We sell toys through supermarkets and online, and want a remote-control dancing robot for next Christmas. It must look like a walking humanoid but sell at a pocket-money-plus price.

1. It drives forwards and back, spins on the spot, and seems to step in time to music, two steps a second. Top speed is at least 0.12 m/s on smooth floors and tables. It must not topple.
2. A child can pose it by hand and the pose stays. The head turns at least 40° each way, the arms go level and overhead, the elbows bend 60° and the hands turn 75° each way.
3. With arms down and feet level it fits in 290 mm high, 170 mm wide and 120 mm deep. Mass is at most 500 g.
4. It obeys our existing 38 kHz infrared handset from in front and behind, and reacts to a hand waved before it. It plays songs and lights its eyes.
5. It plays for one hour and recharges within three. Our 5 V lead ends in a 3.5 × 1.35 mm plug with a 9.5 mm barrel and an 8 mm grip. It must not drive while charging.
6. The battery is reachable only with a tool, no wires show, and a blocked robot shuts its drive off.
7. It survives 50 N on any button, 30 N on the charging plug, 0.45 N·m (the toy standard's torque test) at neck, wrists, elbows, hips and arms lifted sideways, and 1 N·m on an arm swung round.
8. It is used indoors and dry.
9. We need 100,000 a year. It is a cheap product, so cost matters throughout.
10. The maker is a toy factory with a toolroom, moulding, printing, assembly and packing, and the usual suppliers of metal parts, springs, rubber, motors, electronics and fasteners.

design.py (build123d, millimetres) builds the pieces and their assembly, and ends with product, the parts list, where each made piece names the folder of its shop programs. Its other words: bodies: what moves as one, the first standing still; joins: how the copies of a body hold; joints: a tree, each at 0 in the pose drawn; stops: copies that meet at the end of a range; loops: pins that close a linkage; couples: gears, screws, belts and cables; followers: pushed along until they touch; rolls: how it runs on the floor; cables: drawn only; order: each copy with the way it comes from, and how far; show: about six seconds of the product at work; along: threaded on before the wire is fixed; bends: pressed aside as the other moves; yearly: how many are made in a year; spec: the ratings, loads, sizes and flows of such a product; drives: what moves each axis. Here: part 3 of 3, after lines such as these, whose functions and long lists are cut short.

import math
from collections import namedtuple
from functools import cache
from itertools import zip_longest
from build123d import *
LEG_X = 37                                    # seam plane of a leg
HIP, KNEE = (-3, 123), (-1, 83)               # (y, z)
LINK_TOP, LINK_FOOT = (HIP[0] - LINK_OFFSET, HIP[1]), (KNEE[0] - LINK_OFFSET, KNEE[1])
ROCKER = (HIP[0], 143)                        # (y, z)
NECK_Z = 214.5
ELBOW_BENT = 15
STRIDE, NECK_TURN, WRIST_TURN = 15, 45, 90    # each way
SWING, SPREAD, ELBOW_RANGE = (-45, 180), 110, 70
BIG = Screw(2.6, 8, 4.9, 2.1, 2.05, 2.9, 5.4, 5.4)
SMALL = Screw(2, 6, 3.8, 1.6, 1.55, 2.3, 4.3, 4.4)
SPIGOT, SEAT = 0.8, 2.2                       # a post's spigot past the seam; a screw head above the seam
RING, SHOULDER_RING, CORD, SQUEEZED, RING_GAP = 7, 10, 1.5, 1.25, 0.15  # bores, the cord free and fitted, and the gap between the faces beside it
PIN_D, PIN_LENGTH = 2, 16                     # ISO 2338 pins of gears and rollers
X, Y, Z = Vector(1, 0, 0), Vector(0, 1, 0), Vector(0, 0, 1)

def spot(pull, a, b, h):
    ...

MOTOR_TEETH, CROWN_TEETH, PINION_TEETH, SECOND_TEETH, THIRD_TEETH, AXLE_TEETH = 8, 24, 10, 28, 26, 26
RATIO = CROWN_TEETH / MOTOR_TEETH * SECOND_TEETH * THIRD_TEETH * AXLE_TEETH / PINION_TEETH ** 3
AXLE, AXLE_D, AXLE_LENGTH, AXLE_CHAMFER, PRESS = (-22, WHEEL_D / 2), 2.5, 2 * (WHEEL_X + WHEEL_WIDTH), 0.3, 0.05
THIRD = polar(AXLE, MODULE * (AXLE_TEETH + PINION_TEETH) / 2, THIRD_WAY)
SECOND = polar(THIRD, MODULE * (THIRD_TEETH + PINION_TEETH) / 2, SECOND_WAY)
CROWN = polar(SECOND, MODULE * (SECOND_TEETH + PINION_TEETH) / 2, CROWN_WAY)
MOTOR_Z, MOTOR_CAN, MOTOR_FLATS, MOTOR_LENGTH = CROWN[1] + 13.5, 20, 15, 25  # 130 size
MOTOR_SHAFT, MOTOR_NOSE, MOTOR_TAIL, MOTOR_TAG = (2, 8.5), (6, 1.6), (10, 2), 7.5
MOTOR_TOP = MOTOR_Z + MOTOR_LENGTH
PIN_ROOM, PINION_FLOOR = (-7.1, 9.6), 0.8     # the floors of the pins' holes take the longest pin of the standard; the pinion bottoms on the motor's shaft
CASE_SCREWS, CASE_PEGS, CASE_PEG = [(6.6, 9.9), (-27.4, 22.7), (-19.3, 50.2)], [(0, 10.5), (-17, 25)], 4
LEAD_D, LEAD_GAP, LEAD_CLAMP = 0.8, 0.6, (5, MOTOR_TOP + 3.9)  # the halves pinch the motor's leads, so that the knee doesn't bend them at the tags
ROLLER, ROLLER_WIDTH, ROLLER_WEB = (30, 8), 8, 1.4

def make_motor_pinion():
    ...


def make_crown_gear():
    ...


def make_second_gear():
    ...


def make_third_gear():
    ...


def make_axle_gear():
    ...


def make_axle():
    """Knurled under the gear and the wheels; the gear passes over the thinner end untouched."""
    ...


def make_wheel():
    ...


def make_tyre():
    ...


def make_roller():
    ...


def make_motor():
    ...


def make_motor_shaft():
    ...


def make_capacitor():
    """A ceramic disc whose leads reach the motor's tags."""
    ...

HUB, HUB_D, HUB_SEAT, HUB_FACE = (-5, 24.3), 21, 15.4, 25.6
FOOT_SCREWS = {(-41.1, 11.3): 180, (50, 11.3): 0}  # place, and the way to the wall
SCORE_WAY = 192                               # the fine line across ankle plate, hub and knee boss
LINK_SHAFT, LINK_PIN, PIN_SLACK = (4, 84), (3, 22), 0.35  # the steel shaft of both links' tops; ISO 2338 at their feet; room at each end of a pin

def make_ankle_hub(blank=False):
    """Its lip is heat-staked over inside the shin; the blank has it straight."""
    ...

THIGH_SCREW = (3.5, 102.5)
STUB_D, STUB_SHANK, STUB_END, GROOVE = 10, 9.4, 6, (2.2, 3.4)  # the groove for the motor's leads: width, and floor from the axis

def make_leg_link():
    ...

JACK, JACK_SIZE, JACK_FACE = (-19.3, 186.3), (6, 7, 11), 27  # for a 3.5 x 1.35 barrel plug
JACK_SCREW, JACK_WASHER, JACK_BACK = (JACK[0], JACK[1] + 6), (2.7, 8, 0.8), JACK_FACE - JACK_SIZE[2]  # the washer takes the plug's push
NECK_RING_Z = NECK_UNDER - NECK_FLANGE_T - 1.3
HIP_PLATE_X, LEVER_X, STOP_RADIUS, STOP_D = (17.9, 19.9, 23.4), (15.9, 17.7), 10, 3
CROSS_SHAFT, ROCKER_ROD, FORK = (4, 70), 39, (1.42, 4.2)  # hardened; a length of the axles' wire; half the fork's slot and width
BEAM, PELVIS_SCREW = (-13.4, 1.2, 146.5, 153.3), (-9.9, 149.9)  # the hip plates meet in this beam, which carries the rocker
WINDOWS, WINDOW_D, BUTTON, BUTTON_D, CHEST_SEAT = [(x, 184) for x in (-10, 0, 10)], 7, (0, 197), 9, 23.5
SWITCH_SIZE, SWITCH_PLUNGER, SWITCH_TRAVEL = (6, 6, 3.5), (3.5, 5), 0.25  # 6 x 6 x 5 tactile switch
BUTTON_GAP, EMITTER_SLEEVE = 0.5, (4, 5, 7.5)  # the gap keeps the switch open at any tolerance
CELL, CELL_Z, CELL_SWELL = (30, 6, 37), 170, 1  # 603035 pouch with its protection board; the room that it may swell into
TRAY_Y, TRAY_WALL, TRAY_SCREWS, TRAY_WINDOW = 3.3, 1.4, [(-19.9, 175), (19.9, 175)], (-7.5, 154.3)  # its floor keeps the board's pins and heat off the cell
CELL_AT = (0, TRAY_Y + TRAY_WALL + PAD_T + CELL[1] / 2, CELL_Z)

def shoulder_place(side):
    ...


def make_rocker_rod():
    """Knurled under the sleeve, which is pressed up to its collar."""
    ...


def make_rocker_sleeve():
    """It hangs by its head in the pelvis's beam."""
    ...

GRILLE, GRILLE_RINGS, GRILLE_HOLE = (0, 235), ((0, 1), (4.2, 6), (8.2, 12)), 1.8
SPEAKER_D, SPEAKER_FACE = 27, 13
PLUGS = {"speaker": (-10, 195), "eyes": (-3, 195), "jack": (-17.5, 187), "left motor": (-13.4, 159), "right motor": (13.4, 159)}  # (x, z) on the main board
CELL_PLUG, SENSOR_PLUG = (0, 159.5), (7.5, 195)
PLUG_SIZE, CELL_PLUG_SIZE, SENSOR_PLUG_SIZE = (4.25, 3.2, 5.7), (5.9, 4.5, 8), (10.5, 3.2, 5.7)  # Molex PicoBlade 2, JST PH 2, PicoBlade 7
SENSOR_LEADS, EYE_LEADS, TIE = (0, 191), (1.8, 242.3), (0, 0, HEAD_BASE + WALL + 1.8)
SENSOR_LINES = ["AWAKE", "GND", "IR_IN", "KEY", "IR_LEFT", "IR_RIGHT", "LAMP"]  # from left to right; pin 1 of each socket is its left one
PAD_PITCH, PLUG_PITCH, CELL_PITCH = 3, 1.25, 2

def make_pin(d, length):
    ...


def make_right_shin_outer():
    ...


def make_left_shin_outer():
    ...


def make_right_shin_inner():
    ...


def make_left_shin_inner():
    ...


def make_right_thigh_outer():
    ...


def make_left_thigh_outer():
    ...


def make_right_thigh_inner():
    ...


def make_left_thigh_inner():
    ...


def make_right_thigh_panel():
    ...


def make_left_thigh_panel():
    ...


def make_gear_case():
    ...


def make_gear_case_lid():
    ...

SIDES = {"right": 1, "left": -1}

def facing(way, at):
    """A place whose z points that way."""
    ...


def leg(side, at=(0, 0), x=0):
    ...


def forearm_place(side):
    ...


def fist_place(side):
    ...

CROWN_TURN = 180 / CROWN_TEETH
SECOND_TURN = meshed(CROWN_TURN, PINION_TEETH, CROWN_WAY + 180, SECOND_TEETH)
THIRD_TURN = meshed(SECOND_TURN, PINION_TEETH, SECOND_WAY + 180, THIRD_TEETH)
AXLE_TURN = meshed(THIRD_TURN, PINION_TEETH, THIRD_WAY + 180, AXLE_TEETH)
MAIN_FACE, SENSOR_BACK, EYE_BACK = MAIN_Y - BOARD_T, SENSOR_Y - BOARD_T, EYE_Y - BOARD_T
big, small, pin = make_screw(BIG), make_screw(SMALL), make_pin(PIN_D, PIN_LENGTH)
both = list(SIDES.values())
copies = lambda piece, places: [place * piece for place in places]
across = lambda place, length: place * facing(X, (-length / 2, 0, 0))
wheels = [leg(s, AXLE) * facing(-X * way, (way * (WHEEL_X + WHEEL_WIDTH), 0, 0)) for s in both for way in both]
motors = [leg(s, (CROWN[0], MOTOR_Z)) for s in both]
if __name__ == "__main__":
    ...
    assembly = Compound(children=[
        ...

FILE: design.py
        facing(-X, spot(-X, *PELVIS_SCREW, SEAT)) * small,  # Pelvis screw-1
        Pos(0, *ROCKER) * make_rocker_sleeve(),  # Rocker sleeve-1
        across(Pos(0, *ROCKER), 0) * make_rocker_rod(),  # Rocker rod-1
        leg(1) * make_right_thigh_outer(),  # Right thigh outer-1
        leg(1) * make_right_thigh_inner(),  # Right thigh inner-1
        leg(1) * make_right_thigh_panel(),  # Right thigh panel-1
        leg(1) * make_right_shin_outer(),  # Right shin outer-1
        leg(1) * make_right_shin_inner(),  # Right shin inner-1
        leg(-1) * make_left_thigh_outer(),  # Left thigh outer-1
        leg(-1) * make_left_thigh_inner(),  # Left thigh inner-1
        leg(-1) * make_left_thigh_panel(),  # Left thigh panel-1
        leg(-1) * make_left_shin_outer(),  # Left shin outer-1
        leg(-1) * make_left_shin_inner(),  # Left shin inner-1
        *copies(make_leg_link(), [leg(s) for s in both]),  # Leg link
        *copies(make_pin(*LINK_PIN), [across(leg(s, LINK_FOOT), LINK_PIN[1]) for s in both]),  # Link pin
        *copies(make_ankle_hub(), [leg(s) * facing(X * s, spot(X * s, *HUB, HUB_FACE)) * Rot(0, 0, s * SCORE_WAY) for s in both]),  # Ankle hub
        *copies(big, [leg(s) * facing(X * s, spot(X * s, *HIP, STUB_END + 1.5)) for s in both]),  # Hip screw
        *copies(big, [leg(s) * facing(X * s, spot(X * s, *THIGH_SCREW, SEAT)) for s in both]),  # Thigh screw
        *copies(small, [leg(s) * facing(-X * s, spot(-X * s, *KNEE, SEAT)) for s in both]),  # Knee screw
        *copies(big, [leg(s) * facing(-X * s, spot(-X * s, *at, SEAT)) for s in both for at in FOOT_SCREWS]),  # Foot screw
        *copies(make_gear_case(), [leg(s) for s in both]),  # Gear case
        *copies(make_gear_case_lid(), [leg(s) for s in both]),  # Gear case lid
        *copies(small, [leg(s) * facing(-X, spot(-X, *at, SEAT)) for s in both for at in CASE_SCREWS]),  # Case screw
        *copies(make_motor(), motors),  # Motor
        *copies(make_motor_shaft(), motors),  # Motor shaft
        *copies(make_capacitor(), [place * Pos(0, 0, MOTOR_LENGTH + 3.2) for place in motors]),  # Motor capacitor
        *copies(make_motor_pinion(), [place * Pos(0, 0, -MOTOR_SHAFT[1] - PINION_FLOOR) for place in motors]),  # Motor pinion
        *copies(make_crown_gear(), [leg(s, CROWN) * Rot(CROWN_TURN, 0, 0) for s in both]),  # Crown gear
        *copies(make_second_gear(), [leg(s, SECOND) * Rot(SECOND_TURN, 0, 0) for s in both]),  # Second gear
        *copies(make_third_gear(), [leg(s, THIRD) * Rot(THIRD_TURN, 0, 0) for s in both]),  # Third gear
        *copies(make_axle_gear(), [leg(s, AXLE) * Rot(AXLE_TURN, 0, 0) for s in both]),  # Axle gear
        *copies(pin, [across(leg(s, at, sum(PIN_ROOM) / 2), PIN_LENGTH) for s in both for at in (CROWN, SECOND, THIRD)]),  # Gear pin
        *copies(make_axle(), [across(leg(s, AXLE), 0) for s in both]),  # Axle
        *copies(make_wheel(), wheels),  # Wheel
        *copies(make_tyre(), [place * Pos(0, 0, 0.9) for place in wheels]),  # Tyre
        *copies(make_roller(), [leg(s, ROLLER) for s in both]),  # Roller
        *copies(pin, [across(leg(s, ROLLER), PIN_LENGTH) for s in both]),  # Roller pin
    ])

# ---------------------------------------------------------------- product
WHITE, RED, BLACK, NATURAL, ACETAL = "#f2f0ea plastic", "#c01424 plastic", "#161616 plastic", "#ebe7d8 plastic", "acetal (POM)"
SMOKED = "#20262e clear plastic"


def made(material, finish, *names, **more):
    return {name: {"folder": name.lower().replace(" ", "_"), "material": material, "finish": finish, **more} for name in names}


def bought(what, *names, **more):
    return {name: {"bought": what, **more} for name in names}


def handed(*names):
    return [f"{hand} {name}" for hand in ("Right", "Left") for name in names]


def each(name, count, n=1):
    """The copies of a piece in the nth of its sets."""
    return [f"{name}-{(n - 1) * count + k + 1}" for k in range(count)]


def xyz(vector):
    return [round(v, 3) for v in Vector(vector)]


def hinge(name, on, moves, place, axis, **more):
    return {"name": name, "type": "hinge", "on": on, "moves": moves, "at": xyz(place.position), "axis": xyz((place * Pos(axis)).position - place.position), **more}


def put(names, way=None, travel=30):
    return {"put": names if isinstance(names, list) else [names], **({"from": xyz(way), "travel": travel} if way else {})}


def lead(d, colour, *points):
    """A wire through points (body, x, y, z); a fifth entry gives its direction there."""
    places = [Vector(p[1:4]) for p in points]
    way = lambda k: points[k][4] if len(points[k]) > 4 else ((places[k + 1] - places[k]).normalized() + (places[k] - places[k - 1]).normalized()).normalized()
    return {"d": d, "finish": f"{colour} plastic", "through": [[p[0], xyz(places[k]), xyz(way(k))] for k, p in enumerate(points)]}


MOTOR_NAME = "130-size brushed DC motor 3.7 V 1.5 W, 8000 rpm under load, knurled shaft"
pieces = {
    **made("ABS", WHITE, "Torso front", "Torso back", "Head front", "Head back", "Arm pivot", "Arm cap", "Cell tray",
           *handed("upper arm outer", "upper arm inner", "forearm outer", "forearm inner", "thigh outer", "thigh inner", "shin outer", "shin inner", "hip plate")),
    **made("ABS", RED, "Leg link", *handed("shoulder front", "shoulder back", "fist front", "fist back", "thigh panel")),
    **made("ABS", RED, "Chest trim", set=True),
    **made("ABS", BLACK, "Ear"),
    **made("ABS", BLACK, "Waist trim", "Ankle hub", set=True),
    **made(ACETAL, BLACK, "Gear case", "Gear case lid"),
    **made("PC", SMOKED, "Visor", set=True),
    **made("PC", SMOKED, "Sensor window"),
    **made("PC", "#c01424 clear plastic", "Power button"),  # the chest lamp shines through it
    **made(ACETAL, NATURAL, "Detent wheel", "Hip stub", "Rocker sleeve", "Motor pinion", "Crown gear", "Second gear", "Third gear", "Axle gear", "Wheel", "Roller"),
    **made("TPE", "black rubber", "Tyre"),
    **made("foam", "dark grey foam", "Cell pad"),
    **made("stainless spring steel 301", "stainless steel", "Detent strip", flexible=True),
    **made("cold-heading steel C10C", "steel", "Axle", "Rocker rod"),
    **made("FR4", "green plastic", "Main board", "Sensor board", "Eye board"),
    **bought(f"TAPPING {BIG.d}x{BIG.length}", "Torso screw", "Hip screw", "Thigh screw", "Foot screw", "Socket screw"),
    **bought(f"TAPPING {SMALL.d}x{SMALL.length}", "Board screw", "Head screw", "Shoulder screw", "Elbow screw", "Forearm screw", "Fist screw", "Knee screw", "Case screw", "Cap screw", "Tray screw", "Pelvis screw"),
    **bought(f"ISO2338 {PIN_D}x{PIN_LENGTH}", "Gear pin", "Roller pin"),
    **bought("ISO2338 {}x{}".format(*LINK_PIN), "Link pin"),
    **{name: {"bought": "hardened steel shaft {} h6 x {}, ends chamfered".format(*size), "finish": "steel", "material": "hardened shaft steel", "grams": round(0.00617 * size[0] ** 2 * size[1], 1)}
       for name, size in (("Cross shaft", CROSS_SHAFT), ("Link shaft", LINK_SHAFT))},
    **bought(f"ORING {RING}x{CORD}", "Neck O-ring", "Wrist O-ring", "Elbow O-ring", material="rubber EPDM"),
    **bought(f"ORING {SHOULDER_RING}x{CORD}", "Shoulder O-ring", material="rubber EPDM"),
    **bought("washer ISO 7093, {} x {} x {}".format(*JACK_WASHER), "Socket washer", finish="zinc steel", material="steel", grams=0.3),
    **bought("black PVC sleeving {} x {}, {} long".format(*EMITTER_SLEEVE), "Emitter sleeve", finish=BLACK, material="PVC", grams=0.07),
    **bought("nylon cable tie 2.5 x 60", "Cable tie", finish=NATURAL, material="PA6", grams=0.1),
    **bought(MOTOR_NAME, "Motor", finish="zinc steel", material="steel", grams=16),
    **bought(MOTOR_NAME, "Motor shaft", finish="steel", material="steel", grams=0.8),
    **bought("ceramic suppression capacitor 100 nF 50 V", "Motor capacitor", finish="#c8782a plastic", material="ceramic", grams=0.1),
    **bought("high-rate lithium polymer cell 603035, 3.7 V 0.5 Ah, 10 C, with 3 A protection board and thermistor", "Cell", finish="aluminium", material="aluminium", grams=13),
    **bought("loudspeaker 27 mm, 8 ohm 0.5 W", "Speaker", finish="blackened steel", material="steel", grams=6),
    **bought("DC socket for a 3.5 x 1.35 barrel plug, 5 V 1 A", "Charging socket", finish=BLACK, material="PA6", grams=0.8),
    **bought("tactile switch 6 x 6 x 5, 12 V 50 mA, with its own return spring", "Power switch", "Switch plunger", finish=BLACK, material="PA6", grams=0.15),
    **bought("Molex PicoBlade 2-pole socket and plug, 1 A", "Lead connector", finish=NATURAL, material="PA6", grams=0.1),
    **bought("Molex PicoBlade 7-pole socket and plug, 1 A", "Sensor connector", finish=NATURAL, material="PA6", grams=0.3),
    **bought("JST PH 2-pole socket and plug, 2 A", "Cell connector", finish=NATURAL, material="PA6", grams=0.3),
}
bodies = {
    "torso": ["Torso front-1"],
    "head": ["Head front-1", "Head back-1", "Visor-1", "Ear-1", "Ear-2", "Eye board-1", "Speaker-1", "Head screw-1", "Board screw-7", "Neck O-ring-1", "Cable tie-1"],
    "button": ["Power button-1"],
    "plunger": ["Switch plunger-1"],
    "rocker": ["Rocker sleeve-1", "Rocker rod-1"],
}
joins = [["Chest trim-1", "Torso front-1", "stake"], ["Waist trim-1", "Torso front-1", "stake"], ["Visor-1", "Head front-1", "stake"],
         *([window, "Torso front-1", "glue"] for window in each("Sensor window", 3)), ["Speaker-1", "Head back-1", "glue"], ["Rocker rod-1", "Rocker sleeve-1", "press"],
         *(["Cell pad-1", side, "glue"] for side in ("Cell-1", "Cell tray-1")),  # self-adhesive on both faces
         *(["Link shaft-1", f"{name}-1", "press"] for name in handed("hip plate")),
         ["Power switch-1", "Sensor board-1", "solder"], *([plug, "Main board-1", "solder"] for plug in [*each("Lead connector", len(PLUGS)), "Cell connector-1", "Sensor connector-1"])]
LEVERAGE = (ROCKER[1] - HIP[1]) / (sum(LEVER_X) / 2)  # the rod slides in its forks, so the true ratio varies by 1% over the stride
joints = [
    hinge("neck", "torso", "head", Pos(0, 0, NECK_Z), Z, range=[-NECK_TURN, NECK_TURN], holds_by=["Neck O-ring-1", "Torso back-1"]),
    hinge("rocker", "torso", "rocker", Pos(0, *ROCKER), Z, range=[round(way * STRIDE * LEVERAGE, 1) for way in (-1, 1)]),
    *({"name": name, "type": "slide", "on": "torso", "moves": name, "at": xyz(spot(Y, *BUTTON, CHEST_SEAT)), "axis": xyz(-Y), "range": [0, travel]}
      for name, travel in (("button", BUTTON_GAP + SWITCH_TRAVEL), ("plunger", SWITCH_TRAVEL))),
]
stops = [*({"joint": "neck", "at": way * NECK_TURN, "between": ["Head front-1", "Torso front-1"]} for way in (1, -1)),
         {"joint": "button", "at": 0, "between": ["Power button-1", "Torso front-1"]}, {"joint": "plunger", "at": SWITCH_TRAVEL, "between": ["Switch plunger-1", "Power switch-1"]}]
couples = [{"follows": "rocker", "drive": "right hip", "ratio": -LEVERAGE, "between": ["Rocker rod-1", "Hip stub-1"]},
           {"follows": "left hip", "drive": "rocker", "ratio": 1 / LEVERAGE, "between": ["Hip stub-2", "Rocker rod-1"]}]
loops, drives, cables, groups = [], [], [], []
PLUG_Y = MAIN_FACE - PLUG_SIZE[2]

for n, (hand, side) in enumerate(SIDES.items(), 1):
    out, own, one = X * side, lambda name: f"{hand.title()} {name}-1", lambda name: f"{name}-{n}"
    part = lambda name: f"{hand} {name}"
    wheel_copies, tyre_copies, elbow_rings, shoulder_rings = (each(name, 2, n) for name in ("Wheel", "Tyre", "Elbow O-ring", "Shoulder O-ring"))
    bodies |= {
        part("shoulder"): [own("shoulder front"), own("shoulder back"), one("Shoulder screw"), one("Detent wheel")],
        part("upper arm"): [one("Arm pivot"), own("upper arm outer"), own("upper arm inner"), one("Elbow screw"), *elbow_rings, *shoulder_rings],
        part("forearm"): [own("forearm outer"), own("forearm inner"), one("Forearm screw"), one("Wrist O-ring")],
        part("fist"): [own("fist front"), own("fist back"), one("Fist screw")],
        part("thigh"): [own("thigh outer"), own("thigh inner"), own("thigh panel"), one("Hip stub"), one("Hip screw"), one("Thigh screw")],
        part("link"): [one("Leg link")],
        part("shin"): [own("shin outer"), own("shin inner"), *map(one, ("Ankle hub", "Knee screw", "Gear case", "Gear case lid", "Motor", "Motor capacitor", "Roller pin", "Link pin")),
                       *each("Foot screw", 2, n), *each("Case screw", 3, n), *each("Gear pin", 3, n)],
        part("wheels"): [one("Axle"), one("Axle gear"), *wheel_copies, *tyre_copies],
        part("third gear"): [one("Third gear")], part("second gear"): [one("Second gear")], part("crown gear"): [one("Crown gear")],
        part("rotor"): [one("Motor shaft"), one("Motor pinion")], part("roller"): [one("Roller")],
    }
    joins += [[own("thigh panel"), own("thigh outer"), "snap"], [one("Ankle hub"), own("shin outer"), "stake"], [one("Motor pinion"), one("Motor shaft"), "press"], [one("Motor capacitor"), one("Motor"), "solder"],
              [one("Detent wheel"), own("shoulder front"), "press"], [one("Arm pivot"), own("upper arm outer"), "press"],
              *([hub, one("Axle"), "press"] for hub in (one("Axle gear"), *wheel_copies)), *([tyre, wheel, "press"] for tyre, wheel in zip(tyre_copies, wheel_copies))]
    joints += [
        hinge(part("swing"), "torso", part("shoulder"), shoulder_place(side), X, range=list(SWING), holds_by=[one("Detent strip"), one("Detent wheel")], after={part("spread"): 20}),
        hinge(part("spread"), part("shoulder"), part("upper arm"), shoulder_place(side), -Y * side, range=[0, SPREAD], holds_by=[shoulder_rings[1], own("shoulder back")]),
        hinge(part("elbow"), part("upper arm"), part("forearm"), forearm_place(side), X, range=[-ELBOW_BENT, ELBOW_RANGE - ELBOW_BENT], holds_by=[elbow_rings[1], own("forearm inner")], after={part("spread"): 20}),
        hinge(part("wrist"), part("forearm"), part("fist"), fist_place(side), Z * side, range=[-WRIST_TURN, WRIST_TURN], holds_by=[one("Wrist O-ring"), own("fist back")], after={part("spread"): 20}),
        hinge(part("hip"), "torso", part("thigh"), leg(side, HIP), X, range=[-STRIDE, STRIDE], holds_by="load"),  # the wheels push the feet past each other, and their gears keep the stance
        hinge(part("knee"), part("thigh"), part("shin"), leg(side, KNEE), X, range=[-STRIDE, STRIDE]),
        hinge(part("link"), "torso", part("link"), leg(side, LINK_TOP), X, range=[-STRIDE, STRIDE]),
        *(hinge(part(name), part("shin"), part(name), leg(side, at), X) for name, at in (("wheels", AXLE), ("third gear", THIRD), ("second gear", SECOND), ("crown gear", CROWN), ("roller", ROLLER))),
        hinge(part("rotor"), part("shin"), part("rotor"), leg(side, (CROWN[0], MOTOR_Z)), Z),
    ]
    stops += [{"joint": part(joint), "at": at, "between": pair} for joint, at, pair in (
        ("swing", SWING[0], [own("shoulder front"), "Torso front-1"]), ("swing", SWING[1], [own("shoulder front"), "Torso back-1"]),
        *(("spread", at, [one("Arm pivot"), own("shoulder front")]) for at in (0, SPREAD)),
        *(("elbow", at - ELBOW_BENT, [own("forearm outer"), own("upper arm outer")]) for at in (0, ELBOW_RANGE)),
        ("wrist", -WRIST_TURN, [own("forearm outer"), own("fist front")]), ("wrist", WRIST_TURN, [own("forearm outer"), own("fist back")]),
        *(("hip", at, [one("Hip stub"), own("hip plate")]) for at in (-STRIDE, STRIDE)))]
    loops.append({"between": [part("link"), part("shin")], "at": xyz(leg(side, LINK_FOOT).position), "axis": xyz(X)})
    couples += [{"follows": part(follows), "drive": part(drive), "ratio": ratio, "between": [one(a), one(b)]} for follows, drive, ratio, a, b in (
        ("third gear", "wheels", -AXLE_TEETH / PINION_TEETH, "Third gear", "Axle gear"), ("second gear", "third gear", -THIRD_TEETH / PINION_TEETH, "Second gear", "Third gear"),
        ("crown gear", "second gear", -SECOND_TEETH / PINION_TEETH, "Crown gear", "Second gear"), ("rotor", "crown gear", CROWN_TEETH / MOTOR_TEETH, "Motor pinion", "Crown gear"))]
    # The motor gives 0.7 mN m running and 2 mN m at the driver's limit; four moulded stages pass about 65%.
    drives.append({"joint": part("wheels"), "by": [one("Motor"), one("Motor shaft")], "rated": round(0.0007 * RATIO * 0.65, 3), "peak": round(0.002 * RATIO * 0.65, 3), "speed": round(8000 * 6 / RATIO)})

    x, (plug_x, plug_z), groove = side * LEG_X, PLUGS[part("motor")], HIP[1] - GROOVE[1] - 0.55
    for pole, colour in ((1, "red"), (-1, "black")):
        d, level = -0.45 * pole, LEAD_CLAMP[1] - 0.7 * pole
        tag = (part("shin"), x, CROWN[0] + MOTOR_TAG + 0.2, level, Y) if pole > 0 else (part("shin"), x, CROWN[0] - MOTOR_TAG, MOTOR_TOP + 4, (Z + Y * 3).normalized())
        cables.append(lead(LEAD_D, colour, tag, (part("shin"), x, LEAD_CLAMP[0] + 1, level, Y), (part("shin"), x + d, 9, 72, Z), (part("thigh"), x + d, 3.4, 77.6),
                           (part("thigh"), x + d, 4, KNEE[1], Z), (part("thigh"), x + d, -2, 95), (part("thigh"), x, HIP[0] + d, 110, Z), (part("thigh"), x - side * 8, HIP[0] + d, groove, -out),
                           (part("thigh"), side * 15.5, HIP[0] + d, groove, -out), ("torso", side * 10 + d, -8, 124, Z), ("torso", plug_x + d, -16.5, 145, Z), ("torso", plug_x + d, -15.5, 155), ("torso", plug_x - pole * PLUG_PITCH / 2, PLUG_Y, plug_z, Y)))

    arm, elbow, fist_way = (lambda way, place=place: (place * Pos(way)).position - place.position for place in (shoulder_place(side), forearm_place(side), fist_place(side)))
    groups += [
        {"group": part("motor"), "steps": [put([one("Motor"), one("Motor shaft")]), put(one("Motor pinion"), -Z, 10), put(one("Motor capacitor"), Z, 10)]},
        {"group": part("axle"), "steps": [put(one("Axle")), put(one("Axle gear"), X)]},
        *({"group": wheel, "steps": [put(wheel), put(tyre, -X * way, 10)]} for wheel, tyre, way in zip(wheel_copies, tyre_copies, (1, -1))),
        {"group": part("gearbox"), "steps": [put(one("Gear case")), put(each("Gear pin", 3, n), X), *(put(one(gear), X) for gear in ("Crown gear", "Second gear", "Third gear")), put("@" + part("axle"), X, 40),
                                             put("@" + part("motor"), X), put(one("Gear case lid"), X), put(each("Case screw", 3, n), -X), put("@" + wheel_copies[0], X), put("@" + wheel_copies[1], -X)]},
        {"group": part("outer shin"), "steps": [put(own("shin outer")), put(one("Ankle hub"), out)]},
        # The leg is stacked from its outer side. The motor's leads are laid in the open halves, and their plug passes straight through the empty bores
        # of inner thigh and hip plate; the stub comes last, and its open groove slides over the leads.
        {"group": part("leg"), "steps": [put("@" + part("outer shin")), put("@" + part("gearbox"), -out, 50), put([one("Roller pin"), one("Link pin")], -out), put(one("Roller"), -out),
                                         put(own("thigh outer"), -out, 40), put(one("Leg link"), -out), put(own("thigh inner"), -out, 40), put(own("shin inner"), -out, 50),
                                         put([one("Knee screw"), *each("Foot screw", 2, n)], -out, 40), put(own("hip plate"), -out, 40), put(one("Hip stub"), -out, 50),
                                         put([one("Thigh screw"), one("Hip screw")], out), put(own("thigh panel"), out)]},
        *({"group": own(half), "steps": [put(own(half)), put(ring, arm(out * -way), 15)]} for half, ring, way in zip(("upper arm outer", "upper arm inner"), elbow_rings, (1, -1))),
        {"group": part("pivot"), "steps": [put(one("Arm pivot")), put(shoulder_rings[0], Y, 10), put(shoulder_rings[1], -Y, 10)]},
        {"group": part("arm"), "steps": [put(own("forearm outer")), put(own("forearm inner"), elbow(-out)), put(one("Forearm screw"), elbow(-out)), put(one("Wrist O-ring"), elbow(-Z), 10),
                                         put(own("fist front"), fist_way(Y)), put(own("fist back"), fist_way(-Y)), put(one("Fist screw"), fist_way(-Y)),
                                         put("@" + own("upper arm outer"), arm(out)), put("@" + part("pivot"), arm(-out)), put("@" + own("upper arm inner"), arm(-out)), put(one("Elbow screw"), arm(-out)),
                                         put(own("shoulder front"), Y), put(own("shoulder back"), -Y), put(one("Shoulder screw"), -Y), put(one("Detent wheel"), arm(-out), 10)]},
    ]

# Supply: the cell, 3.7 V, good for 5 A; it gives 0.75 A with both motors running, 0.5 A on average in play and 1.9 A at most, through a resettable fuse that holds 1.1 A.
# The charging socket, 5 V and 0.25 A, feeds the charger and then the regulator too, so that the cell charges unloaded; its voltage shuts off bridges and amplifier.
# From the cell: each motor by one bridge of the DRV8411 (0.75 A peak) and a pair of 28 AWG leads through hip and knee; the speaker by the PAM8302 and a pair through the neck.
# From the 3 V regulator, 50 mA: the controller, its sound memory and the rear receiver; the eye board by a pair through the neck; the sensor board
# (two infrared emitters, the front receiver, the chest lamp and the power switch) by seven leads.
# The controller reads both motors' currents and ends a stall after half a second; its watchdog stops the bridges if it hangs. The chest lamp blinks on charge.
# The switch puts the controller to sleep, and with it the bridges, the amplifier and the receivers. The thermistor works on the cell's own protection board.
JACK_LOOP = [(-16.5, -11.5, 180.5), (-9, -15, 173), (8, -19, 170), (19, -17, 176), (14, -16, 184), (-2, -15, 186), (-12.5, -13, 188)]  # slack, so that it is plugged in with the back 60 mm off
for pole, colour in ((1, "red"), (-1, "black")):
    d, cell_x = -0.45 * pole, CELL_PLUG[0] - pole * CELL_PITCH / 2
    into = lambda name: ("torso", PLUGS[name][0] - pole * PLUG_PITCH / 2, PLUG_Y, PLUGS[name][1], Y)
    cables += [
        lead(LEAD_D, colour, ("head", -3 * pole, 5 - SPEAKER_FACE, GRILLE[1] - 6, Y), ("head", d, -0.45, TIE[2] + 2, -Z), ("head", d, -0.45, NECK_RING_Z - 2.5, -Z), ("torso", d - 3, -4, 202.5), ("torso", d - 6.5, -10, 202), ("torso", d - 9, -14, 198.7, -Z), into("speaker")),
        lead(LEAD_D, colour, ("head", -EYE_LEADS[0] * pole, EYE_BACK, EYE_LEADS[1], -Y), ("head", d, -3, 236, -Z), ("head", d, 0.45, TIE[2] + 2, -Z), ("head", d, 0.45, NECK_RING_Z - 2.5, -Z),
             ("torso", d, -3.5, 201.5), ("torso", d - 1, -10, 201.5), ("torso", d - 2.5, -14, 198.3, -Z), into("eyes")),
        lead(LEAD_D, colour, ("torso", JACK[0] + 3 * d, -JACK_BACK, JACK[1] - 1, Y), *(("torso", x, y, z + 2 * d) for x, y, z in JACK_LOOP), into("jack")),
        lead(0.9, colour, ("torso", TRAY_WINDOW[0] + 2 * d, CELL_AT[1] - CELL[1] / 2, TRAY_WINDOW[1], -Y), ("torso", TRAY_WINDOW[0] + 2 * d, -5, TRAY_WINDOW[1], -Y), ("torso", cell_x - 3.5, -14.5, 157),
             ("torso", cell_x, MAIN_FACE - CELL_PLUG_SIZE[2], CELL_PLUG[1], Y)),
    ]
for k in range(-(len(SENSOR_LINES) // 2), len(SENSOR_LINES) // 2 + 1):
    x = SENSOR_PLUG[0] + k * PLUG_PITCH
    cables.append(lead(LEAD_D, "grey", ("torso", SENSOR_LEADS[0] + k * PAD_PITCH, SENSOR_BACK, SENSOR_LEADS[1], -Y), ("torso", x - 1, 3, 200.5, -Y), ("torso", x, -7, 202, -Y), ("torso", x, -12.5, 198.5, -Z), ("torso", x, PLUG_Y, SENSOR_PLUG[1], Y)))

STEP_SWING = 13
HALF_STEP = (HIP[1] - KNEE[1]) * math.sin(math.radians(STEP_SWING))
product = {
    "name": "Remote-control dancing toy robot",
    "yearly": 100000,
    "pieces": pieces,
    "bodies": bodies,
    "joins": joins,
    "joints": joints,
    "stops": stops,
    "loops": loops,
    "couples": couples,
    "followers": [{"joint": "plunger", "between": ["Switch plunger-1", "Power button-1"], "toward": -1}],
    "bends": [[f"Detent strip-{n}", f"Detent wheel-{n}"] for n in (1, 2)],
    "drives": drives,
    "rolls": {"along": xyz(Y), "wheels": [["right wheels", "Tyre-1"], ["left wheels", "Tyre-3"], ["right roller", "Roller-1"], ["left roller", "Roller-2"]]},
    "cables": cables,
    "order": [
        *groups,
        {"group": "rocker", "steps": [put("Rocker sleeve-1"), put("Rocker rod-1", X, 40)]},
        {"group": "legs", "steps": [put("@right leg"), put(["Cross shaft-1", "Link shaft-1"], -X, 60), put("@rocker", -X, 30), put("@left leg", -X, 60), put("Pelvis screw-1", -X)]},
        {"group": "cell", "steps": [put("Cell tray-1"), put("Cell pad-1", Y, 15), put("Cell-1", Y, 15)]},
        {"group": "face", "steps": [put("Head front-1"), put("Visor-1", Y), put("Eye board-1", -Y), put("Board screw-7", -Y)]},
        {"group": "head", "steps": [put("Head back-1"), put("Speaker-1", Y), put("Cable tie-1", Y), put(each("Ear", 2), Y), put("@face", Y, 40), put("Head screw-1", -Y), put("Neck O-ring-1", -Z, 10)]},
        {"group": "sensors", "steps": [put("Sensor board-1"), put(["Power switch-1", "Switch plunger-1"], Y, 10)]},
        {"group": "controller", "steps": [put("Main board-1"), put([*each("Lead connector", len(PLUGS)), "Cell connector-1", "Sensor connector-1"], -Y, 10)]},
        {"group": "back", "steps": [put("Torso back-1"), put("Charging socket-1", Y), put("Socket washer-1", Y), put("Socket screw-1", Y)]},
        put("Torso front-1"), put(["Chest trim-1", "Waist trim-1"], Y, 40), put([*each("Sensor window", 3), "Power button-1"], -Y, 40), put(each("Emitter sleeve", 2), -Y), put("@sensors", -Y), put(each("Board screw", 2), -Y),
        put("@cell", -Y), put(each("Tray screw", 2), -Y), put("@controller", -Y), put([f"Board screw-{k}" for k in range(3, 7)], -Y), put(each("Detent strip", 2), -Y),
        put("@right arm", -Y, 70), put("@left arm", -Y, 70), put(each("Arm cap", 2), -Y), put(each("Cap screw", 2), -Y), put("@legs", -Y, 100), put("@head", -Y, 60), put("@back", -Y, 50), put(each("Torso screw", 3), -Y, 40),
    ],
    "show": [
        {"move": {"right spread": 80, "left spread": 25, "right elbow": 50, "left elbow": 45}, "seconds": 0.8},
        {"move": {"right swing": 130, "left swing": 40, "right wrist": 70, "left wrist": -70, "neck": 25}, "seconds": 1},
        {"light": True, "seconds": 0.3},
        *({"move": {"roll": round(k * HALF_STEP, 1), "right hip": hip}, "seconds": 0.55} for k, hip in ((1, STEP_SWING), (3, -STEP_SWING), (5, STEP_SWING), (7, -STEP_SWING), (8, 0))),
        {"move": {"roll": 160}, "seconds": 0.7},
        {"move": {"roll": 0}, "seconds": 1.2},
    ],
    "spec": {"size": [150, 100, 260], "grams": 395, "volts": 3.7, "watts": 1.8, "run_hours": 1,
             "loads": [{"joint": "button", "newtons": 50}, {"on": "Charging socket-1", "newtons": 30, "way": xyz(Y)},  # a child's push and twist; 0.45 N m is the toy standard's torque test
                       *({"joint": name, "newton_metres": 0.45} for name in ("neck", "right wrist", "right elbow", "right spread", "right hip")), {"joint": "right swing", "newton_metres": 1}]},
}
